Hello,

We equip and maintain the bomb disposal teams of a national police force. We need a remote-controlled tracked robot with two arms: a heavy one that lifts and carries a suspect package, and a light one that works on the package while the first holds it. We would take 30 a year. Parts and assembly should stay under 85,000 euros each, without the operator's console.

It rides in vans and must pass doorways 850 mm wide. Folded, it must fit in 1.9 m of length and 1.2 m of height. The van's ramp carries 250 kg and rises at 30 degrees. On the flat we want 2 m/s, with 100 mm clear under the belly.

The heavy arm must hold 10 kg at full reach, straight ahead on level ground. That reach must be at least 1.6 m beyond the front of the tracks, even with a package 250 mm wide in the gripper. The light arm handles 2 kg, and must get to whatever the heavy gripper holds, wherever that is.

The operator needs to see the way ahead, the whole scene and the work of each gripper. A button on the vehicle and a radio stop must each cut every drive without relying on software. He must still see the scene then, no arm may sink, and no gripper may let go.

The robot works in rain and mud and is hosed down afterwards. Our chargers are for 48 V. A charge should last two hours of mixed work, and batteries must come out without unfolding the arms. The arms move for about 20 hours a year, and we overhaul every three years. Our own workshop does the repairs with hand tools, from a small stock of spares.

Regards,
Equipment branch

# The design

**1. The stretched arm sets the loads**

The worst case is 10 kg held level at full reach, about 2.2 m from the shoulder. That is 215 N m. The arms' own estimated 54 kg, centred about 1.14 m out, add 605 N m. The shoulder must therefore hold about 820 N m, and the vehicle must not tip over its front wheels. The other cases are the 30° ramp, the doorway and the hose.

**2. The turret stands near the nose**

With a 250 mm package the jaws are swung wide, and the pads are 2,136 mm from the shoulder. A turret over the middle road wheels would leave 1,530 mm beyond the tracks, which is too short. At 280 mm ahead of them, it leaves about 1,810 mm. The price is a larger tipping moment, so the track motors go to the rear and the batteries behind the turret.

**3. Two links fold side by side**

One straight boom with its hand would be over 2.2 m long, and would not fit in 1.9 m. A telescope would need cables that pay out, and its sliding tubes would leave no room for motors. I use links of 810 and 912 mm. The forearm is offset by 96 mm, so the 86 mm wide links pass each other with 10 mm between them. The wrist brings the gripper back to 17 mm from the centreline.

**4. The light arm rides on the end of the forearm**

On the turret, it would have to be as long as the heavy arm to reach the same package. On the forearm it needs to reach only half a metre ahead of the wrist, and it has about 0.9 m. It is fixed to the wrist's housing, not to its output, so the wrist motor does not carry it.

**5. Worm gears for big joints, bought actuators for small ones**

A strain-wave unit for the shoulder would need 18 times the rating of the 45 N m one at the wrist roll. The cost aim rules that out. Six joints use worm gears of our own in two modules, 4 and 2. Small hollow strain-wave actuators serve the rolls, and the light arm's pitch and yaw, where compactness matters.

The shoulder's 32-tooth wheel has a pitch radius of 64 mm, so 820 N m puts 12.8 kN on the teeth and along the worm. Hence the tapered roller bearings, the hardened worm and the bronze wheel. Four 8 mm dowels on a 72 mm circle carry the output torque at 113 MPa of shear. A lead angle of 7.1° does not surely lock, so the arms rely on spring brakes in the motors.

Torque needed, from estimated masses, against rated torque, in N m:

- Shoulder: 820 / 1,120 (75 × 32, with just under half passed on)
- Elbow: 380 / 640
- Turret, arm out on a 30° side slope: 410 / 640
- Wrist pitch: 65 / 140
- Wrist roll, load 125 mm off centre: 12 / 45
- Light shoulder: 67 / 89
- Light elbow: 18 / 67
- Light pitch: 12 / 20
- Light yaw, neck level: 7 / 8
- Light roll: 2 / 8

The turret turns on a crossed roller ring rated for 3,000 N m of tilt. Its gear hangs from the shaft, and a slender torque arm keeps it from turning without fighting the ring.

**6. The links are also the motor housings**

The heavy links are 80 × 3 tube in 6061. The 63 mm shoulder motor leaves 5.5 mm all round in the tube and 4.5 mm in the flange, enough for 4 mm cores. The section modulus is 13,470 mm³, so 820 N m gives 61 MPa; welded 6061 yields at about 105. At the motor's peak of 1,456 N m the figure would be 108 MPa, so the driver holds the shoulder to its rated 1,120 N m, which gives 83 MPa.

Cables run inside, where nothing can snag them. At the heavy joints they coil loosely in 38 mm bores, which suits limited rotation and avoids slip rings for the arms' full current. The light arm's worm shafts have 16 mm bores, too small for that coil, so they take capsule slip rings.

**7. Grippers that stay shut without power**

Pivoting jaws would meet a wide box at an angle and squeeze it out. Parallel links keep the pads flat up to 280 mm. An M8 screw with a lead angle of 3.2° locks itself. It pushes the nut with 7.4 kN, which gives at least 3,700 × 29/175 = 613 N a jaw before joint friction. Holding 10 kg at a friction of 0.2 takes 245 N.

**8. Stiff end wheels, soft middle wheels**

The stretched arm puts an estimated 820 N on a front wheel. On the middle wheels' spring (200 N preload, 11 N/mm) it would sink 56 mm, but the crank allows only 20. The end springs are preloaded to about 740 N at 31 N/mm, so it sinks 3 mm.

The track is a stock 127 mm belt, because a special mould would not pay at 60 belts a year. The sprocket's cord radius is 108 mm, so the two 100 N m drives pull 1,850 N. A 250 kg robot on the ramp needs 1,230 N, plus rolling drag.

**9. A screwed hull, with a battery on each side of the arm**

A welded hull would distort and need machining as a whole. Dowelled plates locate themselves and can be replaced singly. The two 960 Wh packs stand 5 mm clear of the stowed upper arm and lift up beside it; the right one then goes out sideways, under the forearm. The hull's lids have cord seals and its rear caps O-rings, the arms' lids and worm caps are laid on sealant, and the front deck drains at its corners.

**10. The stop chain is wired, not programmed**

Button and radio receiver sit in series with the contactor's coil. Their second contacts work the track controller's safe torque off. Computer, radio, nose camera and mast camera are fed ahead of the contactor.

**Making thirty a year without tooling**

- Side plates: laser-cut 6061, then drilled and reamed in a jig. Cross walls: mostly milled plate.
- Floor: 5052, because it is bent to an 8 mm radius at 6 mm thickness.
- Gear housings: milled from solid, with no patterns to pay for. One housing serves both turret and shoulder.
- Worms: turned 42CrMo4, hardened and polished. Wheels: bronze, with tooth spaces milled on a dividing head and run in with their worms.
- Links: sawn tube, butt-welded to milled flanges and welded into sockets in milled boxes. The flange faces are cut after welding, so that the ends are square.
- Gripper links and fingers: milled 7075. Sprockets: laser-cut 42CrMo4, hardened against grit.
- Bought: belts, motors, actuators, bearings, seals, packs, cameras and radio.

**Assembly and service**

1. Build each worm gear on the bench.
2. Fit the right side plate with its drive and cranks, then plug the cross walls and the front deck, with its turret, onto the dowels.
3. Add the left side, then the floor with its electronics.
4. Fit springs, wheels and sprockets. Lay the tracks on with the idlers drawn back 50 mm, then tension and clamp.
5. Fit packs, decks and lids.
6. Add the heavy arm, then the light one, threading cables before their plugs go on.

The arms' driver boards come out with a box lid, by eight screws.

**Check against the brief**

- Doorway 850 mm: met, 745.
- Folded 1.9 × 1.2 m: met, about 1.64 × 1.06.
- 250 kg: met on estimate, without the ballast named below. The design mass is 185 kg; adding up the pieces gives about 211. To be weighed with the ballast in.
- 10 kg at full reach: the drives are sufficient; stability is to be tested. At 211 kg it should tip at about 16 kg. If the missing 26 kg came out of the hull, that margin would be gone, and the ballast would have to be heavier. Sideways, on slopes, or with both arms stretched, the computer cuts the reach.
- 1.6 m beyond the tracks: met, 1.81.
- Light arm, 2 kg: met on estimated torque; yaw has the least in hand. Its jaws press with at least 750 × 15.5/100 = 116 N each, and 2 kg takes 49 N at a friction of 0.2.
- Light arm's access to the package: missed with 10 kg at full reach, where the vehicle is too near tipping for the light arm to stretch forward as well. The heavy arm must first be drawn in. To the sides and on slopes the same would happen at the computer's limit, so there it counts 10 kg in the heavy gripper, even before it grips, and the light arm as stretched to it with its 2 kg, and stops the heavy arm early enough for the light one to follow. To cure the miss ahead, the rear needs ballast, sized for both arms stretched ahead with 10 and 2 kg. The ramp leaves 250 − 211 = 39 kg for the ballast, and the torques of shoulder and elbow and the front springs have to be worked out again.
- 2 m/s: met, 12 × 56.5 mm × 200 rpm = 2.26 m/s at top motor speed.
- 30° ramp: met for pull; grip to be tested. Folded, it should stand on 42°, but ballast at the rear lowers that with the nose up, so it has to be worked out again.
- Belly 100 mm: met, about 120 under the screw heads with the front pressed down.
- Views: met. The way ahead and both grippers have their cameras. A mast camera that looked only forward would show nothing behind the vehicle after a stop, when the operator can turn neither it nor the heavy arm. The mast's therefore has two lenses of 190° back to back, 380° in all, which stand 4 mm out of its head to see past the edges; only the arms hide a part. It takes 4 W, which brings the supply ahead of the contactor to 38 of its 39.6 W. Its picture is sent at a plain camera's bit rate, so it loads the radio no more than one; whether the detail is enough is to be tested.
- Stops: met by the wiring, to be tested. The gripper cameras go dark; nose and mast stay live.
- No arm may sink: not shown yet. Every arm joint has a brake, but the orders name no holding torque, and must. Those for the strain-wave actuators must also ask for brakes that close by spring, which they don't yet. The shoulder's needs 820 / (32 × 92) = 0.28 N m at the motor, if friction in the gears is left out.
- No gripper may let go: met, as M8 threads with a friction of 0.1 lock up to a lead angle of 6.6°, and these have 3.2°.
- Rain and hose: to be tested. Before that, the orders for the track drives, the roll and yaw actuators, the jaw motors and the service sockets must ask for sealed units, which they don't yet.
- 48 V: met by the packs' voltage. They are lithium-ion, and whether the chargers suit that is for the buyer to say.
- Two hours: to be tested; 1,920 Wh allows a mean of 960 W.
- Battery change with arms folded: met, but slow, at ten screws a side.
- 60 hours between overhauls: to be tested. I expect about a hundred from the shoulder's wheel.
- Workshop repair: partly missed. Gears share parts, and two screws hold the light pitch driver, as a bonded one could not be changed without its neck, but removing a joint means unthreading its cables. A question to the buyer: is rethreading cables acceptable in a joint's repair?
- 85,000 euros: not costed; prices and assembly hours have still to be added up. The worm gears, stock belt, welded tube links and lack of tooling serve it.

One more limit: track motors (63 A) and arms (40 A) at full rating exceed the 100 A main fuse, so while an arm moves, the computer holds the track motors to 45 A. With the turret's 10 A that makes 95 A at full rating.

The model below doesn't yet have the ballast. It, the costing, the brakes and seals in the orders, and the buyer's answers on the cables and the chargers are needed before release.

design.py (build123d, millimetres) builds the pieces and their assembly, and ends with product, the parts list, where each made piece names the folder of its shop programs. Its other words: bodies: what moves as one, the first standing still; joins: how the copies of a body hold; joints: a tree, each at 0 in the pose drawn; stops: copies that meet at the end of a range; loops: pins that close a linkage; couples: gears, screws, belts and cables; springs: their two ends; cables: drawn only; order: each copy with the way it comes from, and how far; show: about six seconds of the product at work; yearly: how many are made in a year; spec: the ratings, loads, sizes and flows of such a product; drives: what moves each axis; tools: tool points with their payload. Part 1 of 6:

FILE: design.py
"""Tracked bomb disposal robot with a heavy folding arm and a light arm on its wrist."""
import math
from contextlib import contextmanager
from dataclasses import dataclass, replace
from functools import cache

from build123d import *


# ================================================================ main sizes
# The nose points to -y, +x is the robot's left. Hull pieces have their origin on the ground, midway between the tracks.

WIDTH = 745
TRACK_WIDTH = 127                         # a stock 5 inch belt, which runs 6.5 clear of the hull
TRACK_X = (WIDTH - TRACK_WIDTH) / 2
HULL_IN, HULL_OUT = 231, 239              # the side plates' faces
FLOOR_Z, FLOOR_T, FLOOR_BEND_R = 131, 6, 8
FLOOR_FRONT, FLOOR_REAR, FRONT_RAMP, REAR_RAMP = -305, 560, 17, 20
HULL_TOP = 347                            # the hull is screwed together from plates, with flat faces and plain edges
NOSE_Y, NOSE_T, NOSE_BOTTOM = -470, 14, 176
DECK_TOP, DECK_T, DECK_REAR = 270, 12, -146
STEP_Y, MID_DECK_Z, MID_DECK_T = -160, 295, 4
BULKHEAD_Y, BULKHEAD_T = 228, 12
REAR_Y, REAR_T, REAR_BOTTOM = 650, 14, 150
LID_TOP, LID_HALF = 369, 222
HATCH_TOP = 378

TURRET_Y = -280
SHOULDER_Z = 442
UPPER_ARM, UPPER_ARM_RISE = 810, 20.5
STOWED_RISE = 8.5                         # of the upper arm, when it lies on its rest
FOREARM, FOREARM_RISE, FOREARM_X = 912, 6.5, -96
GRIPPER_X = 17
SMALL_SHOULDER_X = -182
SMALL_LINK, SMALL_LINK_FALL = 500, 4
SMALL_FOREARM, SMALL_FOREARM_RISE = 125, 11
SMALL_LEAN, SMALL_NECK_X = 14, -209

AL, AL_HARD, AL_SHEET, AL_PROFILE = "aluminium 6061-T6", "aluminium 7075-T6", "aluminium 5052-H32", "aluminium 6063-T6"
STEEL, STAINLESS, SCREW_STEEL, BRONZE = "alloy steel 42CrMo4", "stainless steel 303", "stainless steel 420", "phosphor bronze"
GREY, DARK, BLACK = "#8f9092 anodised aluminium", "#58595b anodised aluminium", "blackened steel"

# ================================================================ sketch and feature helpers

WAYS = {s + a: Vector(*(k * (a == b) for b in "XYZ")) for a in "XYZ" for s, k in (("+", 1), ("-", -1))}
SKETCH_PLANES = {"X": Plane.YZ, "Y": Plane.XZ, "Z": Plane.XY}
FLIP = Rot(180, 0, 0)
SIDES = (1, -1)


def sin(degrees):
    return math.sin(math.radians(degrees))


def cos(degrees):
    return math.cos(math.radians(degrees))


def tan(degrees):
    return math.tan(math.radians(degrees))


def polar(r, degrees, about=(0, 0)):
    return about[0] + r * cos(degrees), about[1] + r * sin(degrees)


def solve(gap, low, high):
    """Where, between low and high, the gap closes."""
    for _ in range(50):
        middle = (low + high) / 2
        low, high = (middle, high) if gap(middle) * gap(low) > 0 else (low, middle)
    return low


def circle_of(d, count, first=0, about=(0, 0)):
    return [polar(d / 2, first + 360 * k / count, about) for k in range(count)]


def corners(u, v, about=(0, 0)):
    return [(about[0] + a * u, about[1] + b * v) for a in SIDES for b in SIDES]


def disc(d, at=(0, 0)):
    return Face(Wire.make_circle(d / 2, Plane((*at, 0))))


def outline(*points):
    """A polygon; a third number rounds that corner."""
    edges, ends = [], []
    for a, b, c in zip(points[-1:] + points[:-1], points, points[1:] + points[:1]):
        at, r = Vector(*b[:2]), b[2] if len(b) > 2 else 0
        back, on = (Vector(*a[:2]) - at).normalized(), (Vector(*c[:2]) - at).normalized()
        half = back.get_angle(on) / 2
        reach = r * cos(half) / sin(half)
        ends.append((at + back * reach, at + on * reach))
        if r:
            edges.append(Edge.make_three_point_arc(ends[-1][0], at + (back + on).normalized() * (r / sin(half) - r), ends[-1][1]))
    edges += [Edge.make_line(a[1], b[0]) for a, b in zip(ends, ends[1:] + ends[:1]) if (a[1] - b[0]).length > 1e-6]
    return Face(Wire(edges))


def rect(u0, u1, v0, v1, r=0):
    return outline((u0, v0, r), (u1, v0, r), (u1, v1, r), (u0, v1, r))


def bearing_between(a, b):
    """The direction of the outward normal on the tangent from circle a to circle b, going anticlockwise."""
    return math.degrees(math.atan2(b[1] - a[1], b[0] - a[0]) - math.acos((a[2] - b[2]) / math.dist(a[:2], b[:2])))


def wrap(*circles):
    """The outline of a band laid anticlockwise round circles (u, v, r); it passes inside those of negative radius."""
    edges = []
    for a, b, c in zip(circles[-1:] + circles[:-1], circles, circles[1:] + circles[:1]):
        on, off = bearing_between(a, b), bearing_between(b, c)
        turn = (off - on) % 360 if b[2] > 0 else -((on - off) % 360)
        if b[2]:
            edges.append(Edge.make_three_point_arc(*(polar(b[2], on + turn * k, b) for k in (0, 0.5, 1))))
        edges.append(Edge.make_line(polar(b[2], off, b), polar(c[2], off, c)))
    return Face(Wire(edges))


def slot(a, b, d):
    return wrap((*a, d / 2), (*b, d / 2))


def double_d(d, flats):
    return (disc(d) & rect(-flats / 2, flats / 2, -d, d)).face()


def pad(axis, start, end, *faces, mode=Mode.ADD):
    """Extrudes faces along an axis. They are drawn in the two other coordinates: (y, z), (x, z) or (x, y)."""
    way = WAYS["+" + axis]
    extrude([Pos(way * min(start, end)) * (SKETCH_PLANES[axis] * f) for shape in faces for f in shape.faces()], abs(end - start), dir=way, mode=mode)


def pocket(axis, start, end, *faces):
    pad(axis, start, end, *faces, mode=Mode.SUBTRACT)


def chamfered(points):
    """A lathe outline of (r, z); a third number chamfers that corner."""
    out = []
    for a, b, c in zip(points[-1:] + points[:-1], points, points[1:] + points[:1]):
        at = Vector(*b[:2])
        out += [tuple(at + (Vector(*p[:2]) - at).normalized() * b[2])[:2] for p in (a, c)] if len(b) > 2 else [b]
    return [p for p, q in zip(out, out[1:] + out[:1]) if math.dist(p, q) > 1e-6]


def revolved(points):
    return Solid.revolve(Plane.XZ * outline(*chamfered(list(points))), 360, Axis.Z)


def turned(*points, mode=Mode.ADD):
    add(revolved(points), mode=mode)


def round_hollows(part, axis, r):
    """Gives the hollow corners that run along the axis the radius that a cutter leaves."""
    fillet([e for e in part.edges().filter_by(axis) if e.is_interior], r)


def spots(way, level, points):
    """Places on the face at `level` that looks along `way`."""
    i = "XYZ".index(way[1])
    return tuple(Location(Plane((*p[:i], level, *p[i:]), z_dir=WAYS[way])) for p in map(tuple, points))


def outward(s):
    return "+X" if s > 0 else "-X"


def cut_at(places, *points):
    with Locations(*places):
        add(revolved(points), mode=Mode.SUBTRACT)


def bore(places, d, depth, lead=0):
    """A flat-bottomed or through hole, with a lead-in chamfer."""
    cut_at(places, (0, 0), (0, -depth), (d / 2, -depth), (d / 2, -lead), (d / 2 + lead, 0))


# ================================================================ screws

# ISO 261 coarse threads, ISO 273 medium clearance holes; heads to ISO 4762 and ISO 10642.
# Screws and screwed axles take medium thread locker, which also seals the holes that go through; those of the middle deck and the track tensioners are greased.
PITCH = {2.5: 0.45, 3: 0.5, 4: 0.7, 5: 0.8, 6: 1, 8: 1.25, 10: 1.5, 12: 1.75, 16: 2}
TAP_DRILL = {2.5: 2.05, 3: 2.5, 4: 3.3, 5: 4.2, 6: 5, 8: 6.8, 10: 8.5, 12: 10.3, 16: 14}
CLEARANCE = {2.5: 2.9, 3: 3.4, 4: 4.5, 5: 5.5, 6: 6.6, 8: 9, 10: 11}
CAP_HEAD = {2.5: 4.5, 3: 5.5, 4: 7, 5: 8.5, 6: 10, 8: 13, 10: 16}
COUNTERBORE = {2.5: 5.2, 3: 6.2, 4: 7.6, 5: 9.5, 6: 11, 8: 14, 10: 17}
KEY = {2.5: 2, 3: 2.5, 4: 3, 5: 4, 6: 5, 8: 6, 10: 8}
SCREW_KINDS = {"cap": ("Cap screw", "ISO4762"), "sunk": ("Countersunk screw", "ISO10642"), "button": ("Button screw", "ISO7380"), "set": ("Set screw", "ISO4026"),
               "hex": ("Hexagon bolt", "ISO4017")}
SUNK_HEAD = 2.24


@dataclass(frozen=True)
class Bolts:
    """Screws that join two pieces. The places lie on the tapped piece's face and look toward the heads, which bear `grip` above it."""
    size: float
    length: float
    grip: float
    places: tuple
    kind: str = "cap"

    def within(self, frame):
        return replace(self, places=tuple(frame.inverse() * p for p in self.places))

    def moved(self, frame):
        return replace(self, places=tuple(frame * p for p in self.places))

    @property
    def thread_depth(self):
        return math.ceil(2 * (self.length - self.grip + 1.5 * PITCH[self.size])) / 2


def tap_hole(places, size, depth, through=False):
    r, core, end = size / 2, TAP_DRILL[size] / 2, -depth - 2.5 * PITCH[size]
    cut_at(places, (0, 0), *([(0, -depth)] if through else [(0, end - 0.36 * core), (core, end), (core, -depth)]), (r, -depth), (r, 0))


def tap(bolts, through=0):
    """The tapped holes, blind or through a wall of that thickness."""
    tap_hole(bolts.places, bolts.size, through or bolts.thread_depth, bool(through))


def clear(bolts, counterbore=0):
    """The clearance holes, with a countersink or with a counterbore of that depth."""
    r, top = CLEARANCE[bolts.size] / 2, bolts.grip
    rim = SUNK_HEAD * bolts.size / 2 + 0.1
    head = [(r, top)] + [(COUNTERBORE[bolts.size] / 2, top + z) for z in (0, counterbore)] * bool(counterbore)
    if bolts.kind == "sunk":
        head = [(r, top - rim + r), (rim + counterbore, top + counterbore)]
    cut_at(bolts.places, (0, 0), (r, 0), *head, (0, top + counterbore))


def threads(*sets):
    """The tapped holes of a bought unit, as the product lists them."""
    return [{"male": False, "d": b.size, "pitch": PITCH[b.size], "from": list(p.position), "to": list((p * Pos(0, 0, -b.thread_depth)).position)} for b in sets for p in b.places]


def thread(d, start, end, male=False, pitch=None):
    return {"male": male, "d": d, "pitch": pitch or PITCH[d], "from": list(start), "to": list(end)}


def hexagon(flats):
    return outline(*circle_of(flats / cos(30), 6))


@cache
def make_screw(kind, size, length):
    r, head = size / 2, CAP_HEAD[size] / 2
    shank = [(0, -length), (r, -length, 0.1 * size)]
    if kind == "hex":
        with BuildPart() as bolt:
            turned(*shank, (r, 0), (0, 0))
            pad("Z", 0, 0.66 * size, hexagon(2 * head))
        return bolt.part
    top, shape = {"cap": (size, [(r, 0), (head, 0), (head, size, 0.1 * size)]),
                  "sunk": (0, [(r, r - SUNK_HEAD * r), (SUNK_HEAD * r, 0)]),
                  "button": (0.55 * size, [(r, 0), (0.95 * size, 0), (0.95 * size, 0.1 * size), (0.78 * size, 0.36 * size), (0.45 * size, 0.55 * size)]),
                  "set": (0, [(r, 0)])}[kind]
    with BuildPart() as screw:
        turned(*shank, *shape, (0, top))
        pocket("Z", top - 0.45 * size, top, hexagon(KEY[size] * {"cap": 1, "set": 0.6}.get(kind, 0.8)))
    return screw.part


# ================================================================ the parts list

PIECES, PLACES, BODIES = {}, {}, {"hull": []}
JOINS, JOINTS, COUPLES, LOOPS, DRIVES, STOPS, SPRINGS, CABLES = ([] for _ in range(8))
BENCHES = [[]]


def made(name, material=AL, finish=GREY, **more):
    def register(function):
        PIECES[name] = {"folder": function.__name__[5:], "material": material, "finish": finish, **more}
        return cache(function)
    return register


def bought(name, sold_as, finish="steel", grams=None, **more):
    def register(function):
        PIECES[name] = {"bought": sold_as, "finish": finish, **({"grams": grams} if grams else {}), **more}
        return cache(function)
    return register


def direction(frame, way):
    way = WAYS[way] if isinstance(way, str) else Vector(way)
    return [round(v, 6) for v in (frame * Pos(way)).position - frame.position]


def point(frame, *at):
    return [round(v, 3) for v in (frame * Pos(*at)).position]


def copy_of(name, body, place):
    PLACES.setdefault(name, []).append(place)
    BODIES.setdefault(body, []).append(copy := f"{name}-{len(PLACES[name])}")
    return copy


def step(copies, way, travel, **more):
    BENCHES[-1].append({"put": list(copies), **({"from": way, "travel": travel} if BENCHES[-1] and not more.keys() & {"path", "in_place"} else {}), **more})


def put(name, body, place=Location(), way="+Z", travel=60, **more):
    """One copy, which comes in along `way` of its own frame."""
    step([copy := copy_of(name, body, place)], direction(place, way), travel, **more)
    return copy


def put_unit(names, bodies, place, way="+Z", travel=60, **more):
    """The fixed and the moving part of a bought unit."""
    step(copies := [copy_of(n, b, place) for n, b in zip(names, bodies)], direction(place, way), travel, **more)
    return copies


def screw_in(bolts, body, frame=Location(), spare=2, sideways=False):
    """Screws beside a link's tube are brought in sideways, one by one."""
    title, standard = SCREW_KINDS[bolts.kind]
    name = f"{title} M{bolts.size:g}x{bolts.length:g}"
    PIECES[name] = {"bought": f"{standard} M{bolts.size:g}x{bolts.length:g}", "finish": BLACK}
    places = [frame * p * Pos(0, 0, bolts.grip) for p in bolts.places]
    copies, way, middle = [copy_of(name, body, p) for p in places], direction(places[0], "+Z"), sum((p.position for p in places), Vector()) / len(places)
    if not sideways:
        return step(copies, way, bolts.length + spare)
    for copy, place in zip(copies, places):
        step([copy], way, 0, path=[[round(v, 3) for v in move] for move in (Vector(way) * (bolts.length + spare), Vector(0, *tuple(place.position - middle)[1:]) * 0.8)])


@contextmanager
def on_the_bench(name, way, travel, **more):
    """What is put inside the block is built aside, then goes in as one."""
    BENCHES.append([])
    yield
    steps = BENCHES.pop()
    BENCHES[-1].append({"group": name, "steps": steps})
    first = len(BENCHES[-1]) == 1
    BENCHES[-1].append({"put": ["@" + name], **({} if first or more else {"from": way, "travel": travel}), **more})


def hinge(name, on, moves, frame, axis="+Z", limits=None, **more):
    JOINTS.append({"name": name, "type": "hinge", "on": on, "moves": moves, "at": point(frame, 0, 0, 0), "axis": direction(frame, axis), **({"range": list(limits)} if limits else {}), **more})


# ================================================================ bought machine elements

def raceway(d, outside, width, play=0):
    r, deep = d / 2 + 0.16 * (outside - d) + play, 0.07 * (outside - d)
    return [(r, 0.25 * width + play), (r - deep, 0.25 * width + play), (r - deep, 0.75 * width - play), (r, 0.75 * width - play)]


def inner_ring(d, outside, width):
    groove = raceway(d, outside, width)
    with BuildPart() as ring:
        turned((d / 2, 0, 0.3), (groove[0][0], 0), *groove, (groove[0][0], width), (d / 2, width, 0.3))
    return ring.part


def outer_ring(d, outside, width):
    """With the rolling elements and the seals, which lie a little under its faces."""
    rollers, far = raceway(d, outside, width, 0.03)[::-1], outside / 2 - 0.16 * (outside - d)
    with BuildPart() as ring:
        turned((rollers[0][0], 0.4), (far, 0.4), (far, 0), (outside / 2, 0, 0.3), (outside / 2, width, 0.3), (far, width), (far, width - 0.4), (rollers[0][0], width - 0.4), *rollers)
    return ring.part


def plain_ring(d, outside, width):
    with BuildPart() as ring:
        turned((d / 2, 0), (outside / 2, 0), (outside / 2, width), (d / 2, width))
    return ring.part


def flanged_bush(d, outside, length, flange, thick):
    """The flange lies under z = 0."""
    with BuildPart() as bush:
        turned((d / 2, -thick), (flange / 2, -thick), (flange / 2, 0), (outside / 2, 0), (outside / 2, length, 0.3), (d / 2, length))
    return bush.part


# ISO 15 and ISO 355 sizes: kind, bore, outside diameter, width, grams. Balls and rollers are drawn as a ring
BEARINGS = {"32912": ("tapered roller", 60, 85, 17, 280), "32910": ("tapered roller", 50, 72, 15, 185),
            "6912": ("ball", 60, 85, 13, 190), "6910": ("ball", 50, 72, 12, 130), "6807": ("ball", 35, 47, 7, 30), "61805": ("ball", 25, 37, 7, 22),
            "30204": ("tapered roller", 20, 47, 15.25, 125), "7001": ("40 degree angular contact ball", 12, 28, 8, 22), "719/8": ("angular contact ball", 8, 19, 6, 7),
            "3204": ("sealed double-row ball", 20, 47, 20.6, 160)}
for code, (kind, d, outside, width, grams) in BEARINGS.items():
    for ring, share in (("inner", 0.3), ("outer", 0.7)):
        PIECES[f"Bearing {code} {ring} ring"] = {"bought": f"{kind} bearing {code}, {d} x {outside} x {width}", "finish": "steel", "grams": round(share * grams)}


@cache
def make_bearing_ring(code, ring):
    return (inner_ring if ring == "inner" else outer_ring)(*BEARINGS[code][1:4])


def put_bearing(code, inner_body, outer_body, place, way="+Z", travel=100):
    return put_unit((f"Bearing {code} inner ring", f"Bearing {code} outer ring"), (inner_body, outer_body), place, way, travel)


PRESS, PIN_PLAY = 0.03, 0.05              # holes are reamed so much under a dowel that they hold, and over one that they slide on


@cache
def make_dowel(d, length):
    with BuildPart() as pin:
        turned((0, 0), (d / 2, 0, 0.1 * d), (d / 2, length, 0.1 * d), (0, length))
    return pin.part


def put_dowel(d, length, body, place, into):
    PIECES[name := f"Dowel {d}x{length}"] = {"bought": f"ISO2338 {d}x{length}", "finish": "steel"}
    JOINS.append([put(name, body, place, "+Z", length + 2), into, "press"])
    return JOINS[-1][0]


CORD, GROOVE_W, GROOVE_DEPTH = 2, 2.7, 1.5  # O-rings and cord seals are squeezed by a quarter, and fill 78% of their grooves


def ring_groove(bore_d, top):
    """In the lathe outline of a spigot, going up."""
    return [(bore_d / 2 - depth, z) for depth, z in ((0.06, top - GROOVE_W), (GROOVE_DEPTH, top - GROOVE_W), (GROOVE_DEPTH, top), (0.06, top))]


@cache
def make_o_ring(d):
    with BuildPart() as ring:
        Torus((d + CORD) / 2, CORD / 2)
    return ring.part


def put_o_ring(bore_d, top, body, frame):
    """It is stretched over the spigot's end."""
    size = f"{bore_d - 2 * GROOVE_DEPTH:g}x{CORD}"
    PIECES[name := f"O-ring {size}"] = {"bought": f"ORING {size}", "finish": "black rubber", "material": "rubber NBR"}
    put(name, body, frame * Pos(0, 0, top - GROOVE_W / 2), "-Z", 30)


def widened(loop, by):
    """A rounded rectangle (u0, u1, v0, v1, r), larger all round."""
    return [size + k * by for size, k in zip(loop, (-1, 1, -1, 1, 1))]


def cord_groove(loop):
    return rect(*widened(loop, GROOVE_W / 2)) - rect(*widened(loop, -GROOVE_W / 2))


def cord_seal(loop):
    """For a groove that is sunk into the face z = 0."""
    path = (Pos(0, 0, CORD / 2 - GROOVE_DEPTH) * rect(*loop)).outer_wire()
    with BuildPart() as cord:
        sweep(Plane(path @ 0, z_dir=path % 0) * disc(CORD), path)
    return cord.part


def lugged_box(length, width, height, bolts):
    """An electronics case with a lug at each end."""
    with BuildPart() as case:
        pad("Z", 0, height, rect(-length / 2, length / 2, -width / 2, width / 2, 4))
        pad("Z", 0, bolts.grip, rect(-length / 2 - 16, length / 2 + 16, -width / 2, width / 2, 4))
        clear(bolts)
    return case.part


# ================================================================ running gear

BELT_T, LUG_H = 10, 9
TRACK_PITCH, WINDOWS = 56.5, 53           # the pitch holds on the steel cords, in the middle of the belt
SPROCKET_TEETH, SPROCKET_T = 12, 14
SPROCKET_R = SPROCKET_TEETH * TRACK_PITCH / math.tau - BELT_T / 2
WINDOW_W, WINDOW_L = 26, 32
GUIDE_IN, GUIDE_OUT, GUIDE_H = 14, 19, 10
GUIDE_PLAY, GUIDE_HORN_L = 1, 16           # a pair of horns between each two windows flanks the sprocket, with the play that the guides have in the wheels
LUG = ((16, -8), (16, 13), (32, 13), (TRACK_WIDTH / 2, -13), (TRACK_WIDTH / 2, -20))
ROAD_R, IDLER_R, CARRIER_R = 65, 100, 38  # the wheels' webs, hubs and axles lie behind the tracks
ROAD_Z = LUG_H + BELT_T + ROAD_R
ROAD_Y = [230 * k for k in range(-2, 3)]
IDLER_Z, SPROCKET = 303, (578, 226)
CARRIERS = ((-175, 387), (220, 387))
WHEEL_HALF, WHEEL_GAP = 36, GUIDE_OUT + GUIDE_PLAY
CRANK_IN, CRANK_T = HULL_OUT + 1.5, 26
CRANK_OUT = CRANK_IN + CRANK_T
CRANK_REACH, PIVOT_Z, BUMP = 80, 170, 13  # the cranks lift through BUMP degrees; the last one trails, the others lead
LEADS = (1, 1, 1, 1, -1)
PIVOT_Y = [y + lead * CRANK_REACH for y, lead in zip(ROAD_Y, LEADS)]
PIVOT_D, BUSH_D, PIVOT_THREAD, AXLE_THREAD = 25, 28, 16, 16
SPRING_D, SPRING_PLAY, SPRING_SEAT = 22.5, 0.5, 4  # springs and their rail
CRANK_PAD_Z, RAIL_Z, RAIL_H, RAIL_W = ROAD_Z + 30, 198, 22, 28
BEAM_Y, BEAM_W, BEAM_H, BEAM_T = (-310, 450), 60, 40, 4
WHEEL_BEARING_W = BEARINGS["3204"][3]
AXLE_COLLAR = TRACK_X - WHEEL_BEARING_W / 2 - CRANK_OUT


@dataclass(frozen=True)
class Coil:
    name: str
    wire: float
    coils: int
    free: float
    seat: float                # above the rail's underside

    fitted = property(lambda c: RAIL_Z + c.seat - CRANK_PAD_Z + SPRING_SEAT)


# The middle wheels follow the ground softly: 11 N/mm, from 200 N. The end wheels are held down with 740 N and 31 N/mm, so that the hull stays level
# and the track taut under the stretched arm and its load (820 N and 3 mm on a front wheel), and only knocks lift them further.
SOFT_SPRING, END_SPRING = Coil("Suspension spring", 3.2, 14, 111, SPRING_SEAT), Coil("End spring", 4.5, 23, 172, 60)
ROAD_SPRINGS = (END_SPRING, *[SOFT_SPRING] * 3, END_SPRING)


def track_wheels(idler_y, offset):
    wheels = ((*SPROCKET, SPROCKET_R), (*CARRIERS[1], CARRIER_R), (*CARRIERS[0], CARRIER_R), (idler_y, IDLER_Z, IDLER_R), (ROAD_Y[0], ROAD_Z, ROAD_R), (ROAD_Y[-1], ROAD_Z, ROAD_R))
    return [(y, z, r + offset) for y, z, r in wheels]


def cord_runs(idler_y):
    """The cords' way round the wheels: (wheel, direction of the normal at the start, length, whether it lies on the wheel)."""
    wheels, runs = track_wheels(idler_y, BELT_T / 2), []
    for a, b, c in zip(wheels[-1:] + wheels[:-1], wheels, wheels[1:] + wheels[:1]):
        on, off = bearing_between(a, b), bearing_between(b, c)
        runs += [(b, on, math.radians((off - on) % 360) * b[2], True), (b, off, math.dist(polar(b[2], off, b), polar(c[2], off, c)), False)]
    return runs


IDLER = (solve(lambda y: sum(run[2] for run in cord_runs(y)) - WINDOWS * TRACK_PITCH, NOSE_Y - 60, NOSE_Y + 20), IDLER_Z)  # where the track is taut


def band(offset):
    return wrap(*track_wheels(IDLER[0], offset))


def stations(shift):
    """Places on the belt's outer face, a pitch apart along the cords, from the back of the sprocket."""
    runs, out = cord_runs(IDLER[0]), []
    for k in range(WINDOWS):
        s = (-runs[0][1] % 360 / 360 * SPROCKET_TEETH + k + shift) % WINDOWS * TRACK_PITCH
        for wheel, normal, run, on_wheel in runs:
            if s <= run:
                normal += math.degrees(s / wheel[2]) * on_wheel
                out.append((*polar(0 if on_wheel else s, normal + 90, polar(wheel[2] + BELT_T / 2, normal, wheel)), normal))
                break
            s -= run
    return [Pos(0, y, z) * Rot(normal - 90, 0, 0) * Rot(0, 0, 180) for y, z, normal in out]


@bought("Track", f"rubber track {TRACK_WIDTH} x {TRACK_PITCH} x {WINDOWS}, steel cord", "#38383a rubber", 9800, material="rubber NR")
def make_track():
    flank, root, tip = SPROCKET_T / 2 + GUIDE_PLAY, -BELT_T / 2, 1 - BELT_T - GUIDE_H
    horn = ((flank, root), (flank, tip + 5), (flank + 2.5, tip), (GUIDE_IN + 1, tip), (GUIDE_IN + 1, root))
    with BuildPart() as lugs:
        with Locations(*stations(0.5)):
            add([Solid.extrude(Pos(0, 0, -5) * outline(*((s * x, y) for x, y in LUG)), (0, 0, LUG_H + 5)) for s in SIDES])
        pad("X", -TRACK_WIDTH, TRACK_WIDTH, band(BELT_T + LUG_H + 0.01), mode=Mode.INTERSECT)
    with BuildPart() as track:
        pad("X", -TRACK_WIDTH / 2, TRACK_WIDTH / 2, band(BELT_T) - band(0))
        for s in SIDES:
            pad("X", s * GUIDE_IN, s * GUIDE_OUT, band(1) - band(-GUIDE_H))
        add(lugs.part)
        with Locations(*stations(0.5)):
            add([Solid.extrude(Pos(0, -GUIDE_HORN_L / 2) * (Plane.XZ * outline(*((s * x, z) for x, z in horn))), (0, GUIDE_HORN_L, 0)) for s in SIDES])
        with Locations(*stations(0)):
            Box(WINDOW_W, WINDOW_L, 4 * BELT_T, mode=Mode.SUBTRACT)
    return track.part


def twin_wheel(r, waist, web):
    """Two rims that straddle the track's guides, dished on the outside, round a seat for one bearing and its circlip."""
    seat, half, hub = BEARINGS["3204"][2] / 2, WHEEL_BEARING_W / 2, WHEEL_GAP + web
    dish = [(r - 7, WHEEL_HALF), (r - 7, hub)] if r > 45 else []
    mouth = hub if dish else WHEEL_HALF
    rim = [(waist, WHEEL_GAP), (r, WHEEL_GAP), (r, WHEEL_HALF, 1), *dish]
    with BuildPart() as wheel:
        turned(*rim, (seat, mouth, 0.5), (seat, half + 1.85), (seat + 1.25, half + 1.85), (seat + 1.25, half), (seat, half), (seat, -half),
               (seat - 3, -half), (seat - 3, -mouth), *((p[0], -p[1], *p[2:]) for p in rim[::-1]))
        if dish:
            bore(spots("+Z", WHEEL_HALF, circle_of(r + waist - 4, 6)), round(0.5 * (r - waist)), 2 * WHEEL_HALF)
    return wheel.part


@made("Road wheel", finish=DARK)
def make_road_wheel():
    return twin_wheel(ROAD_R, 28, 5)


@made("Idler", finish=DARK)
def make_idler():
    return twin_wheel(IDLER_R, 34, 5)


@made("Carrier roller", finish=DARK)
def make_carrier_roller():
    return twin_wheel(CARRIER_R, 27.5, 0)


AXLE_STUD = 22


@made("Wheel axle", STEEL, BLACK, threads=[thread(AXLE_THREAD, (0, 0, -3), (0, 0, -AXLE_STUD), True)])
def make_wheel_axle():
    """Screwed into its crank, arm or post by two flats; the bearing is held by a circlip DIN 471."""
    clip = AXLE_COLLAR + WHEEL_BEARING_W
    with BuildPart() as axle:
        turned((0, -AXLE_STUD), (AXLE_THREAD / 2, -AXLE_STUD, 1.3), (AXLE_THREAD / 2, -4), (6.5, -4), (6.5, 0), (13.5, 0), (13.5, AXLE_COLLAR), (10, AXLE_COLLAR),
               (10, clip), (9.5, clip), (9.5, clip + 1.3), (10, clip + 1.3), (10, clip + 4, 0.8), (0, clip + 4))
        pocket("Z", 0, 10, rect(12, 15, -10, 10), rect(-15, -12, -10, 10))
    return axle.part


@bought("Axle circlip", "circlip DIN 471 20 x 1.2", BLACK, 2)
def make_axle_circlip():
    with BuildPart() as clip:
        pad("Z", 0, 1.2, disc(24.2) - disc(19) - rect(0, 14, -1.5, 1.5))
    return clip.part


@bought("Wheel circlip", "circlip DIN 472 47 x 1.75", BLACK, 7)
def make_wheel_circlip():
    with BuildPart() as clip:
        pad("Z", 0, 1.75, disc(49.5) - disc(41.5) - rect(0, 26, -4, 4))
    return clip.part


CRANK_AXLE = (-CRANK_REACH, ROAD_Z - PIVOT_Z)
HORN_R, HORN_AHEAD, HEEL = 12, 45, RAIL_Z - PIVOT_Z
HORN = (-HORN_AHEAD, (HEEL - HORN_R - HORN_AHEAD * sin(BUMP)) / cos(BUMP))


@made("Crank", AL_HARD, DARK)
def make_crank():
    """About its pivot. The spring rail stops it both ways: by the heel when the wheel hangs, by the horn when it is pushed right up."""
    y, z = CRANK_AXLE
    seat = CRANK_PAD_Z - PIVOT_Z
    with BuildPart() as crank:
        pad("X", -CRANK_T / 2, CRANK_T / 2, wrap((0, 0, 20), (21, HEEL - 3, 3), (11, HEEL - 3, 3), (-6, 30, -10), (*HORN, HORN_R), (y + 19, seat + 7, -7), (y - 12, seat - 3, 3), (y, z, 17)))
        bore(spots("+X", CRANK_T / 2, [(0, 0)]), BUSH_D, CRANK_T)
        tap_hole(spots("+X", CRANK_T / 2, [CRANK_AXLE]), AXLE_THREAD, CRANK_T, through=True)
        bore(spots("+Z", seat, [(0, y)]), SPRING_D + SPRING_PLAY, SPRING_SEAT)
    return crank.part


@bought("Crank bush", "flanged plain bush 25 x 28 x 26, bronze and PTFE", "bronze", 30)
def make_crank_bush():
    return flanged_bush(PIVOT_D, BUSH_D, CRANK_T - 1.5, 35, CRANK_IN - HULL_OUT)


PIVOT_STUD = 30


@made("Pivot bolt", STEEL, BLACK, threads=[thread(PIVOT_THREAD, (0, 0, -6), (0, 0, -PIVOT_STUD), True)])
def make_pivot_bolt():
    """A shoulder bolt; z = 0 is the side plate's outer face."""
    head, journal = CRANK_OUT - HULL_OUT + 0.2, PIVOT_D / 2 - 0.025
    with BuildPart() as bolt:
        turned((0, -PIVOT_STUD), (PIVOT_THREAD / 2, -PIVOT_STUD, 1.2), (PIVOT_THREAD / 2, 0), (journal, 0, 0.3), (journal, head), (17, head), (17, head + 7, 0.5), (0, head + 7))
        pocket("Z", head + 2, head + 7, rect(13.5, 20, -15, 15), rect(-20, -13.5, -15, 15))
    return bolt.part


def hexagon_nut(size, flats, height):
    edge = flats / 2 + size / 8
    with BuildPart() as nut:
        pad("Z", 0, height, hexagon(flats) - disc(size))
        turned((0, 0), (flats / 2, 0), (edge, 0.1 * size), (edge, height - 0.1 * size), (flats / 2, height), (0, height), mode=Mode.INTERSECT)
    return nut.part


def stiff_nut(size, flats, height):
    """ISO 7040: a hexagon, and a collar round the nylon ring."""
    top = height + 0.3 * size
    with BuildPart() as nut:
        add(hexagon_nut(size, flats, height))
        turned((size / 2, height), (0.47 * flats, height), (0.47 * flats, top, 0.07 * flats), (size / 2, top))
    return nut.part


@bought("Pivot nut", "ISO7040 M16", "zinc steel")
def make_pivot_nut():
    return stiff_nut(PIVOT_THREAD, 24, 14.8)


def coil_spring(c):
    return plain_ring(SPRING_D - 2 * c.wire, SPRING_D, c.fitted)


@made("Suspension spring", "spring steel", BLACK)
def make_suspension_spring():
    return coil_spring(SOFT_SPRING)


@made("End spring", "spring steel", BLACK)
def make_end_spring():
    return coil_spring(END_SPRING)


RAIL_MID = sum(ROAD_Y) / len(ROAD_Y)
RAIL_SCREWS = Bolts(6, 30, RAIL_W - 6, spots("+X", HULL_OUT, [(RAIL_MID + s * y, RAIL_Z + RAIL_H / 2) for s in SIDES for y in (60, 190, 290, 350, 395, 428)]))
CUP_L, CUP_H, CUP_FLOOR = 48, 42, END_SPRING.seat - RAIL_H
CUP_SCREWS = Bolts(5, 50, CUP_H - 5.4, spots("+Z", 0, [(CRANK_IN + CRANK_T / 2, s * (CUP_L / 2 - 6)) for s in SIDES]))
BEAM_MID = sum(BEAM_Y) / 2
BEAM_SCREWS = Bolts(6, 12, BEAM_T, spots("+X", HULL_OUT, [(BEAM_MID + y, HULL_TOP - 24) for y in (-350, -110, 110, 350)]))
POST_X = (HULL_OUT + BEAM_T + CRANK_OUT) / 2 + 0.25
POST_SCREWS = Bolts(6, 16, BEAM_T, spots("-Z", 0, [(POST_X, y) for y in (-16, 16)]))


@made("Spring rail", finish=DARK)
def make_spring_rail():
    half = ROAD_Y[-1] - RAIL_MID + CUP_L / 2
    with BuildPart() as rail:
        pad("X", HULL_OUT, HULL_OUT + RAIL_W, rect(RAIL_MID - half, RAIL_MID + half, RAIL_Z, RAIL_Z + RAIL_H))
        for y, spring in zip(ROAD_Y, ROAD_SPRINGS):
            bore(spots("-Z", RAIL_Z, [(CRANK_IN + CRANK_T / 2, y)]), SPRING_D + SPRING_PLAY, spring.seat)
            if spring is END_SPRING:
                tap(CUP_SCREWS.moved(Pos(0, y, RAIL_Z + RAIL_H)), through=RAIL_H)
        clear(RAIL_SCREWS, RAIL_W - RAIL_SCREWS.grip)
    return rail.part


@made("Spring cup", finish=DARK)
def make_spring_cup():
    """An end spring passes through the rail into it. The two guide the spring, and leave five diameters of it free."""
    with BuildPart() as cup:
        pad("Z", 0, CUP_H, rect(HULL_OUT + 0.5, HULL_OUT + RAIL_W, -CUP_L / 2, CUP_L / 2, 8))
        bore(spots("-Z", 0, [(CRANK_IN + CRANK_T / 2, 0)]), SPRING_D + SPRING_PLAY, CUP_FLOOR, 0.5)
        clear(CUP_SCREWS, CUP_H - CUP_SCREWS.grip)
    return cup.part


@made("Track beam", AL_PROFILE, DARK)
def make_track_beam():
    """Drilled for the carrier posts from both ends, so that it serves on either side."""
    with BuildPart() as beam:
        pad("Y", *BEAM_Y, rect(HULL_OUT, HULL_OUT + BEAM_W, HULL_TOP - BEAM_T, HULL_TOP))
        pad("Y", *BEAM_Y, rect(HULL_OUT, HULL_OUT + BEAM_T, HULL_TOP - BEAM_H, HULL_TOP))
        clear(BEAM_SCREWS)
        for y in {y for c, _ in CARRIERS for y in (c, 2 * BEAM_MID - c)}:
            clear(POST_SCREWS.moved(Pos(0, y, HULL_TOP)))
    return beam.part


@made("Carrier post", finish=DARK)
def make_carrier_post():
    rise = CARRIERS[0][1] - HULL_TOP
    with BuildPart() as post:
        pad("X", CRANK_IN + 2, CRANK_OUT, wrap((-25, 0, 0), (25, 0, 0), (0, rise, 19)))
        tap_hole(spots("+X", CRANK_OUT, [(0, rise)]), AXLE_THREAD, CRANK_T - 2, through=True)
        tap(POST_SCREWS)
    return post.part


# The track tensioner. Drawn back, the idler gives 58 mm of slack, and the track's guides pass over its rim. The clamp screws stand clear of the idler
TAIL_Z, TAIL_HALF, TAIL_END, IDLER_BOSS_R = 284, 19, 198, 22
# Each is drawn to 25 kN and bears on 200 mm2 of the ledges by a heavy washer. The tongue takes the idler's load without their friction: 2.3 kN on a dowel under half the robot's weight.
SLACK_TRAVEL, TAKE_UP, CLAMP_Y, CLAMP_SUNK, CLAMP_WASHER = 50, 12, (120, 170), 11, (10.5, 25, 4)
IDLER_SCREWS = Bolts(10, 50, CRANK_OUT - HULL_IN - CLAMP_SUNK + CLAMP_WASHER[2], spots("+X", HULL_IN, [(round(IDLER[0]) + y, TAIL_Z) for y in CLAMP_Y]))
TONGUE_Y, TONGUE_W, TONGUE_T, TONGUE_PLAY, TONGUE_DOWEL = (103, 187), 16, 6, 0.1, (8, 14)
TONGUE_ENDS = [(round(IDLER[0]) + y, TAIL_Z) for y in TONGUE_Y]
LUG_L, LUG_T, TENSION_L = 16, 23, 90
LUG_Y = round(IDLER[0]) + TAIL_END + SLACK_TRAVEL + 1 + LUG_L / 2
LUG_SCREWS = Bolts(6, 30, LUG_T, spots("+X", HULL_OUT, [(LUG_Y, TAIL_Z + z) for z in (-13, 13)]))
TENSION_SCREW = Bolts(8, TENSION_L, IDLER[0] + TAIL_END + TENSION_L - LUG_Y - LUG_L / 2, spots("+Y", LUG_Y + LUG_L / 2, [(HULL_OUT + LUG_T / 2, TAIL_Z)]), "hex")


def idler_arm(s):
    """Slides on its tongue, under the track beam, while the tension screw pushes it; then the clamp screws hold it."""
    y, z = IDLER
    ends = ((y + CLAMP_Y[0] - SLACK_TRAVEL, TAIL_Z), (y + CLAMP_Y[1] + TAKE_UP, TAIL_Z))
    low, high = TAIL_Z - TAIL_HALF, TAIL_Z + TAIL_HALF
    with BuildPart() as arm:
        pad("X", s * HULL_OUT, s * CRANK_OUT, wrap((y, z, IDLER_BOSS_R), (y + 20, low + 20, 20), (y + TAIL_END - 3, low + 3, 3), (y + TAIL_END - 3, high - 3, 3), (y + 70, high + 30, -30)))
        tap_hole(spots(outward(s), s * CRANK_OUT, [IDLER]), AXLE_THREAD, CRANK_OUT - HULL_OUT, through=True)
        pocket("X", s * HULL_OUT, s * CRANK_OUT, slot(*ends, CLEARANCE[10]))
        pocket("X", s * (CRANK_OUT - CLAMP_SUNK), s * CRANK_OUT, slot(*ends, CLAMP_WASHER[1] + 1))
        pocket("X", s * HULL_OUT, s * (HULL_OUT + TONGUE_T + 0.3), slot((y + TONGUE_Y[0] - SLACK_TRAVEL, TAIL_Z), (y + TAIL_END + TONGUE_W, TAIL_Z), TONGUE_W + TONGUE_PLAY))
    return arm.part


@made("Idler arm", finish=DARK)
def make_idler_arm():
    return idler_arm(1)


@made("Right idler arm", finish=DARK)
def make_right_idler_arm():
    return idler_arm(-1)


@made("Idler tongue", STAINLESS, "stainless steel")
def make_idler_tongue():
    """Dowelled to the side plate; the clamp screws pass through it."""
    with BuildPart() as tongue:
        pad("X", HULL_OUT, HULL_OUT + TONGUE_T, slot(*TONGUE_ENDS, TONGUE_W))
        bore(spots("+X", HULL_OUT + TONGUE_T, TONGUE_ENDS), TONGUE_DOWEL[0] - PRESS, TONGUE_T)
        clear(IDLER_SCREWS)
    return tongue.part


@bought("Clamp washer", "heavy washer DIN 7349, 10.5 x 25 x 4", BLACK, 13)
def make_clamp_washer():
    return plain_ring(*CLAMP_WASHER)


@bought("Tension nut", "ISO4032 M8", BLACK)
def make_tension_nut():
    """Locks the tension screw against its lug."""
    return hexagon_nut(8, 13, 6.8)


@made("Tension lug", finish=DARK)
def make_tension_lug():
    with BuildPart() as lug:
        pad("X", HULL_OUT, HULL_OUT + LUG_T, rect(LUG_Y - LUG_L / 2, LUG_Y + LUG_L / 2, TAIL_Z - 21, TAIL_Z + 21, 3))
        clear(LUG_SCREWS)
        tap(TENSION_SCREW, through=LUG_L)
    return lug.part


# The track drive, about its output shaft; z = 0 is the side plate's inner face, and the motor lies along +x. Its sizes are a catalogue's
DRIVE_BOX, DRIVE_DEPTH, DRIVE_PILOT, DRIVE_MOTOR_D, DRIVE_MOTOR_END, DRIVE_MOTOR_Z = 100, 140, 76, 86, 310, -95
DRIVE_SHAFT, DRIVE_KEY = 30, 8            # shaft end 30 x 58 with a key 8 x 7, DIN 6885
HUB_FROM, HUB_TO = 32, 90
SPROCKET_SEAT = TRACK_X - HULL_IN - SPROCKET_T / 2
DRIVE_SCREWS = Bolts(8, 20, HULL_OUT - HULL_IN, spots("+Z", 0, corners(39, 39)), "sunk")
SPROCKET_SCREWS = Bolts(8, 25, SPROCKET_T, spots("+Z", SPROCKET_SEAT, circle_of(78, 6, 30)))
SHAFT_END_SCREW = Bolts(10, 25, 6, spots("+Z", HUB_TO - 1, [(0, 0)]))
TRACK_DRIVE = "right-angle planetary gear motor 48 V 1.5 kW, 4000 rpm at most, 20:1, 100 N m, with spring brake and encoder"


def drive_frame(s):
    return Location(Plane((s * HULL_IN, *SPROCKET), x_dir=(0, -1, 0), z_dir=(s, 0, 0)))


@bought("Track gearmotor", TRACK_DRIVE, "#2b2b2d paint", 8400, threads=threads(DRIVE_SCREWS))
def make_track_gearmotor():
    with BuildPart() as motor:
        pad("Z", -DRIVE_DEPTH, 0, rect(-DRIVE_BOX / 2, DRIVE_BOX / 2, -DRIVE_BOX / 2, DRIVE_BOX / 2, 8))
        turned((0, 0), (DRIVE_PILOT / 2, 0), (DRIVE_PILOT / 2, HUB_FROM - 4, 1), (0, HUB_FROM - 4))
        pad("X", DRIVE_BOX / 2, DRIVE_MOTOR_END, disc(DRIVE_MOTOR_D, (0, DRIVE_MOTOR_Z)))
        pocket("Z", -20, HUB_FROM, disc(40.2))
        tap(DRIVE_SCREWS)
    return motor.part


@bought("Track gearmotor shaft", TRACK_DRIVE, "steel", 650, threads=threads(SHAFT_END_SCREW))
def make_track_gearmotor_shaft():
    with BuildPart() as shaft:
        turned((0, -19.9), (20, -19.9), (20, HUB_FROM), (DRIVE_SHAFT / 2, HUB_FROM), (DRIVE_SHAFT / 2, HUB_TO - 1, 1), (0, HUB_TO - 1))
        pad("X", 12, DRIVE_SHAFT / 2 + 3, slot((0, HUB_FROM + 8), (0, HUB_TO - 9), DRIVE_KEY))
        tap(SHAFT_END_SCREW)
    return shaft.part


HUB_BORE, HUB_PILOT, HUB_KEYWAY = DRIVE_SHAFT + 0.02, 52, DRIVE_SHAFT / 2 + 3.3


@made("Sprocket hub", AL_HARD, DARK)
def make_sprocket_hub():
    with BuildPart() as hub:
        turned((HUB_BORE / 2, HUB_FROM, 0.5), (27, HUB_FROM, 1), (27, SPROCKET_SEAT - 13), (50, SPROCKET_SEAT - 13, 1), (50, SPROCKET_SEAT),
               (HUB_PILOT / 2 - 0.02, SPROCKET_SEAT), (HUB_PILOT / 2 - 0.02, HUB_TO, 1), (HUB_BORE / 2, HUB_TO))
        pocket("Z", HUB_FROM, HUB_TO, rect(0, HUB_KEYWAY, -DRIVE_KEY / 2 - 0.01, DRIVE_KEY / 2 + 0.01))
        tap(SPROCKET_SCREWS, through=13)
    return hub.part


@made("Sprocket", STEEL, BLACK)
def make_sprocket():
    """The teeth stand in the track's windows, and the bars between them lie on the roots."""
    teeth = []
    for k in range(SPROCKET_TEETH):
        a = 360 * k / SPROCKET_TEETH
        teeth.append(outline(polar(SPROCKET_R - 2, a - 6), (*polar(SPROCKET_R + 9, a - 3), 2), (*polar(SPROCKET_R + 9, a + 3), 2), polar(SPROCKET_R - 2, a + 6)))
    with BuildPart() as sprocket:
        pad("Z", SPROCKET_SEAT, SPROCKET_SEAT + SPROCKET_T, disc(2 * SPROCKET_R), *teeth)
        round_hollows(sprocket, Axis.Z, 4.2)
        pocket("Z", SPROCKET_SEAT, SPROCKET_SEAT + SPROCKET_T, disc(HUB_PILOT + 0.7), *(disc(38, p) for p in circle_of(138, 8)))
        clear(SPROCKET_SCREWS)
    return sprocket.part


@bought("Shaft end washer", "shaft end washer 11 x 42 x 5", BLACK, 50)
def make_shaft_end_washer():
    return plain_ring(11, 42, 5)


# ================================================================ hull
# Lids and caps have cords or O-rings. The seams of the plates, and the gaps at the floor's ends, are filled with polyurethane sealant, which is not drawn

SIDE_T = HULL_OUT - HULL_IN
TURRET_WALL_Y, TURRET_WALL_T = TURRET_Y + 104, 10
CHEEK_IN, CHEEK_FOOT, CHEEK_REAR, BEAM_TOP, BEAM_FRONT, BEAM_REAR = 195, 178, -204, 305, NOSE_Y - 10, -440
DECK_Z = DECK_TOP - DECK_T
SIDE_HOLES = {"rear wall": [(REAR_Y - REAR_T / 2, z) for z in (190, 255, 325)], "bulkhead": [(BULKHEAD_Y + BULKHEAD_T / 2, z) for z in (160, 245, 296)],
              "turret wall": [(TURRET_WALL_Y + TURRET_WALL_T / 2, z) for z in (208, 244)], "nose": [(NOSE_Y + NOSE_T / 2, z) for z in (200, 252)],
              "deck": [(y, DECK_TOP - DECK_T / 2) for y in (-435, -375, -315, -255, -195)], "cheek": [(CHEEK_REAR - 14, 330)]}
SIDE_DOWELS = {"rear wall": [(REAR_Y - REAR_T / 2, z) for z in (215, 300)], "bulkhead": [(BULKHEAD_Y + BULKHEAD_T / 2, z) for z in (180, 272)],
               "nose": [(NOSE_Y + NOSE_T / 2, z) for z in (213, 239)], "deck": [(y, DECK_TOP - DECK_T / 2) for y in (-405, -165)]}  # they place the walls
HULL_DOWEL, HULL_DOWEL_IN = (5, 16), 9


def side_screws(s, *walls):
    """From outside the side plate on side s into those cross walls."""
    return Bolts(6, 20, SIDE_T, spots(outward(s), s * HULL_IN, [p for w in walls or SIDE_HOLES for p in SIDE_HOLES[w]]), "sunk")


def side_dowels(s, *walls):
    return spots(outward(s), s * HULL_IN, [p for w in walls or SIDE_DOWELS for p in SIDE_DOWELS[w]])


def edge_holes(wall):
    """In both edges of a cross wall, for the screws and dowels of the side plates."""
    for s in SIDES:
        tap(side_screws(s, wall))
        bore(side_dowels(s, wall), HULL_DOWEL[0] - PRESS, HULL_DOWEL_IN + 2)


def on_side(s, middle):
    """Turns a piece of the left side, symmetric about y = middle, round to side s."""
    return Pos(0, middle, 0) * Rot(0, 0, 90 - 90 * s) * Pos(0, -middle, 0)


def mirrored(s, bolts):
    return replace(bolts, places=spots(outward(s), s * bolts.places[0].position.X, [(p.position.Y, p.position.Z) for p in bolts.places]))


FLOOR_SCREWS = Bolts(4, 16, FLOOR_T, spots("-Z", FLOOR_Z, [(s * (HULL_IN + SIDE_T / 2), y) for s in SIDES for y in range(-250, 540, 195)]), "button")
FLOOR_ENDS = (NOSE_Y + NOSE_T + 1, REAR_Y - REAR_T - 2.5)
LEDGE_T, LEDGE_H = 16, 16                 # the middle deck lies on ledges
LEDGE_ENDS = (DECK_REAR + 0.5, BULKHEAD_Y - LEDGE_T - 0.5)
LEDGE_MID, LEDGE_Z = sum(LEDGE_ENDS) / 2, MID_DECK_Z - LEDGE_H / 2
SIDE_LEDGE_SCREWS = Bolts(5, 16, SIDE_T, spots("+X", HULL_IN, [(LEDGE_MID + y, LEDGE_Z) for y in (-150, 0, 150)]), "sunk")
# The front deck drains at its four corners: by a scupper in each side plate, and by two channels under the nose beam that open downward
SCUPPER, NOSE_DRAIN_X, NOSE_DRAIN_H = (STEP_Y - 26, STEP_Y - 2, DECK_TOP, DECK_TOP + 14, 3), (154, 174), 6
CHEEK_NOSE = [(BEAM_FRONT, DECK_TOP), (BEAM_FRONT, 318, 40), (NOSE_Y + 6, HULL_TOP, 14)]


def ramp_z(y):
    return FLOOR_Z + max((FLOOR_FRONT - y) * tan(FRONT_RAMP), (y - FLOOR_REAR) * tan(REAR_RAMP), 0)

def side_plate(s):
    with BuildPart() as plate:
        pad("X", s * HULL_IN, s * HULL_OUT, outline((FLOOR_FRONT, FLOOR_Z, FLOOR_BEND_R), (FLOOR_REAR, FLOOR_Z, FLOOR_BEND_R), (REAR_Y, ramp_z(REAR_Y), 3), (REAR_Y, HULL_TOP, 3),
                                                    *CHEEK_NOSE[::-1], (NOSE_Y, DECK_TOP - 12), (NOSE_Y, ramp_z(NOSE_Y), 3)))
        pocket("X", s * HULL_IN, s * HULL_OUT, disc(DRIVE_PILOT + 0.4, SPROCKET), *(disc(PIVOT_THREAD + 0.3, (y, PIVOT_Z)) for y in PIVOT_Y),
               *(disc(CLEARANCE[10], (p.position.Y, p.position.Z)) for p in IDLER_SCREWS.places))
        clear(side_screws(s))
        bore([p * FLIP for p in side_dowels(s)], HULL_DOWEL[0] + PIN_PLAY, SIDE_T)
        bore(spots(outward(s), s * HULL_OUT, TONGUE_ENDS), TONGUE_DOWEL[0] - PRESS, SIDE_T)
        pocket("X", s * HULL_IN, s * HULL_OUT, rect(*SCUPPER))
        clear(mirrored(s, SIDE_LEDGE_SCREWS))
        clear(DRIVE_SCREWS.moved(drive_frame(s)))
        for bolts in (RAIL_SCREWS, BEAM_SCREWS, LUG_SCREWS):
            tap(mirrored(s, bolts), through=SIDE_T)
        tap(FLOOR_SCREWS)
    return plate.part


@made("Left side plate")
def make_left_side_plate():
    return side_plate(1)


@made("Right side plate")
def make_right_side_plate():
    return side_plate(-1)


# What stands on the floor: size, place, and screws through its lugs
def lug_screws(length, width, size=5):
    return Bolts(size, 10, 4, spots("+Z", 0, corners(length / 2 + 9, width / 2 - 10) if width > 70 else [(s * (length / 2 + 9), 0) for s in SIDES]))


ALONG = Rot(0, 0, 90)
UNITS = {"Track controller": ((120, 130, 45), Pos(0, 480, FLOOR_Z)),
         "Computer": ((120, 130, 55), Pos(0, 330, FLOOR_Z)),
         "Brake chopper": ((120, 60, 36), Pos(-150, 470, FLOOR_Z) * ALONG),
         "Stop receiver": ((90, 60, 32), Pos(150, 470, FLOOR_Z) * ALONG),
         "Contactor": ((58, 58, 62), Pos(-165, -35, FLOOR_Z)),
         "Main fuse": ((50, 26, 28), Pos(-55, -28, FLOOR_Z)),
         "Arm fuse": ((50, 26, 28), Pos(-55, -58, FLOOR_Z)),
         "Return bar": ((60, 26, 28), Pos(15, -50, FLOOR_Z) * ALONG)}
PACK_SIZE, PACKS = (158, 196, 155), [Pos(s * 127, 110, FLOOR_Z) for s in SIDES]  # one on each side of the stowed upper arm
PACK_SOCKET = (36, 8)                     # on its front: width, depth
PACK_DOWEL, PACK_DOWELS = (8, 20), spots("+Z", 0, [(0, s * 75) for s in SIDES])
PACK_PAD, PACK_PADS = (30, 40, 10), [(0, s * 68) for s in SIDES]
UNIT_SCREWS = {name: lug_screws(*size[:2]) for name, (size, _) in UNITS.items()}
BOARD_L, BOARD_W, BOARD_T, BOARD_HOLES = 66, 44, 1.6, corners(28.5, 17.5)
POWER_L, POWER_W, POWER_HOLES = 100, 70, corners(45, 30)
BOARD_PLUGS = {"in": (-13, -15), "out": (-14, 15.5), "motor": (-12.5, 0), "feedback": (12, -17.5), "encoder": (12, 17.5)}
POWER_PLUGS = {"key": (-30, 27), "stop": (-15, 27), "coil": (0, 27), "computer": (18, 27), "lamps": (34, 27), "battery": (-38, -12), "turret": (32, -24)}
TURRET_FUSE, FUSE_PEG = (0, -24), 2.4
SPACER_H = 5
TURRET_BOARD, POWER_BOARD = Pos(165, -60, FLOOR_Z) * Rot(0, 0, 90), Pos(-80, -115, FLOOR_Z)
FLOOR_BOARD_SCREWS = [Bolts(3, 12, SPACER_H + BOARD_T, spots("+Z", 0, holes)) for holes in (BOARD_HOLES, POWER_HOLES)]


@made("Floor", AL_SHEET)
def make_floor():
    front, rear = FLOOR_ENDS
    ends = [(front, ramp_z(front)), (rear, ramp_z(rear))]
    knees = [(y + s * FLOOR_T * tan(ramp / 2), FLOOR_Z - FLOOR_T, FLOOR_BEND_R + FLOOR_T) for s, y, ramp in ((-1, FLOOR_FRONT, FRONT_RAMP), (1, FLOOR_REAR, REAR_RAMP))]
    with BuildPart() as floor:
        pad("X", -HULL_OUT, HULL_OUT, outline(ends[0], polar(FLOOR_T, -90 - FRONT_RAMP, ends[0]), *knees, polar(FLOOR_T, REAR_RAMP - 90, ends[1]), ends[1],
                                              (FLOOR_REAR, FLOOR_Z, FLOOR_BEND_R), (FLOOR_FRONT, FLOOR_Z, FLOOR_BEND_R)))
        clear(FLOOR_SCREWS)
        for name, (_, place) in UNITS.items():
            tap(UNIT_SCREWS[name].moved(place), through=FLOOR_T)
        bore([pack * p for pack in PACKS for p in PACK_DOWELS], PACK_DOWEL[0] - PRESS, FLOOR_T)
        for bolts, place in zip(FLOOR_BOARD_SCREWS, (TURRET_BOARD, POWER_BOARD)):
            tap(bolts.moved(place), through=FLOOR_T)
    return floor.part


RIB_X, GRID_HALF, RIB_T, RIB_DEPTH = [-170 + 68 * k for k in range(6)], 211, 4, 9
GRID_Z = (194, 240, 284, 336)            # the pockets between the ribs keep the cutter's round corners
LID_SLOT = 16
LID_SCREWS = Bolts(5, 16, LID_TOP - HULL_TOP - LID_SLOT, spots("+Z", HULL_TOP, [(x, y) for x in RIB_X for y in (BULKHEAD_Y + 5, REAR_Y - 5)]))
CAP_AT, CAP_D, CAP_BORE, CAP_GROOVE = [(s * 136, 249) for s in SIDES], 78, 44, -1.8
CAP_SCREWS = Bolts(4, 10, 4, spots("+Z", 0, circle_of(62, 6, 30)))
FIN_PITCH, FINS, FIN_TOP = 21, 20, 188


SEAM_W, SEAM_DEPTH, SEAM_X = 2.2, 0.6, 222  # the panel lines of the nose and the tail
TAIL_SEAMS, CHEEK_SEAM_Z = (284, 304, 313), 304


def grid_cells(rows, r=4.5):
    """Pockets between ribs; those of the top row leave a boss under each lid screw."""
    edges, cells = [-GRID_HALF - RIB_T / 2, *RIB_X, GRID_HALF + RIB_T / 2], []
    for x0, x1 in zip(edges, edges[1:]):
        a, b = x0 + RIB_T / 2, x1 - RIB_T / 2
        for z0, z1 in zip(rows, rows[1:]):
            low, high = z0 + RIB_T / 2, z1 - RIB_T / 2 * (z1 < rows[-1])
            right = [(b, high - 16, 3.5), (b - 6, high - 10, 3), (b - 6, high, 3.5)] if z1 == rows[-1] and x1 in RIB_X else [(b, high, r)]
            left = [(a + 6, high, 3.5), (a + 6, high - 10, 3), (a, high - 16, 3.5)] if z1 == rows[-1] and x0 in RIB_X else [(a, high, r)]
            cells.append(outline((a, low, r), (b, low, r), *right, *left))
    return cells


def cap_frame(at):
    return Location(Plane((at[0], REAR_Y - 7, at[1]), x_dir=(1, 0, 0), z_dir=(0, 1, 0)))


@made("Rear wall")
def make_rear_wall():
    """Ribbed outside, finned along the bottom, with an inspection hole and its cap behind each track drive."""
    with BuildPart() as wall:
        pad("Y", REAR_Y - REAR_T, REAR_Y, rect(-HULL_IN, HULL_IN, REAR_BOTTOM, HULL_TOP))
        pocket("Y", REAR_Y - 7, REAR_Y, *grid_cells(GRID_Z, 7.5))
        pocket("Y", REAR_Y - SEAM_DEPTH, REAR_Y, *(slot((s * SEAM_X, REAR_BOTTOM), (s * SEAM_X, HULL_TOP), SEAM_W) for s in SIDES))
        pocket("Y", REAR_Y - SEAM_DEPTH, REAR_Y, *(slot((s * SEAM_X, z), (s * HULL_IN, z), SEAM_W) for s in SIDES for z in TAIL_SEAMS))
        pocket("Y", REAR_Y - RIB_DEPTH, REAR_Y, *(rect(x - 8.5, x + 8.5, REAR_BOTTOM - 6, FIN_TOP, 4.5) for x in (FIN_PITCH * (k - (FINS - 1) / 2) for k in range(FINS))))
        for at in CAP_AT:
            pocket("Y", REAR_Y - 7, REAR_Y, disc(CAP_D + 0.4, at))
            pocket("Y", REAR_Y - REAR_T, REAR_Y, disc(CAP_BORE, at))
            tap(CAP_SCREWS.moved(cap_frame(at)), through=REAR_T - 7)
        edge_holes("rear wall")
        tap(LID_SCREWS)
        tap_hole(spots("+Y", REAR_Y, [(x, z) for x in RIB_X for z in (GRID_Z[2], GRID_Z[3] - 8)] + [(x, GRID_Z[1]) for x in RIB_X[2:4]]), 3, 5)
    return wall.part
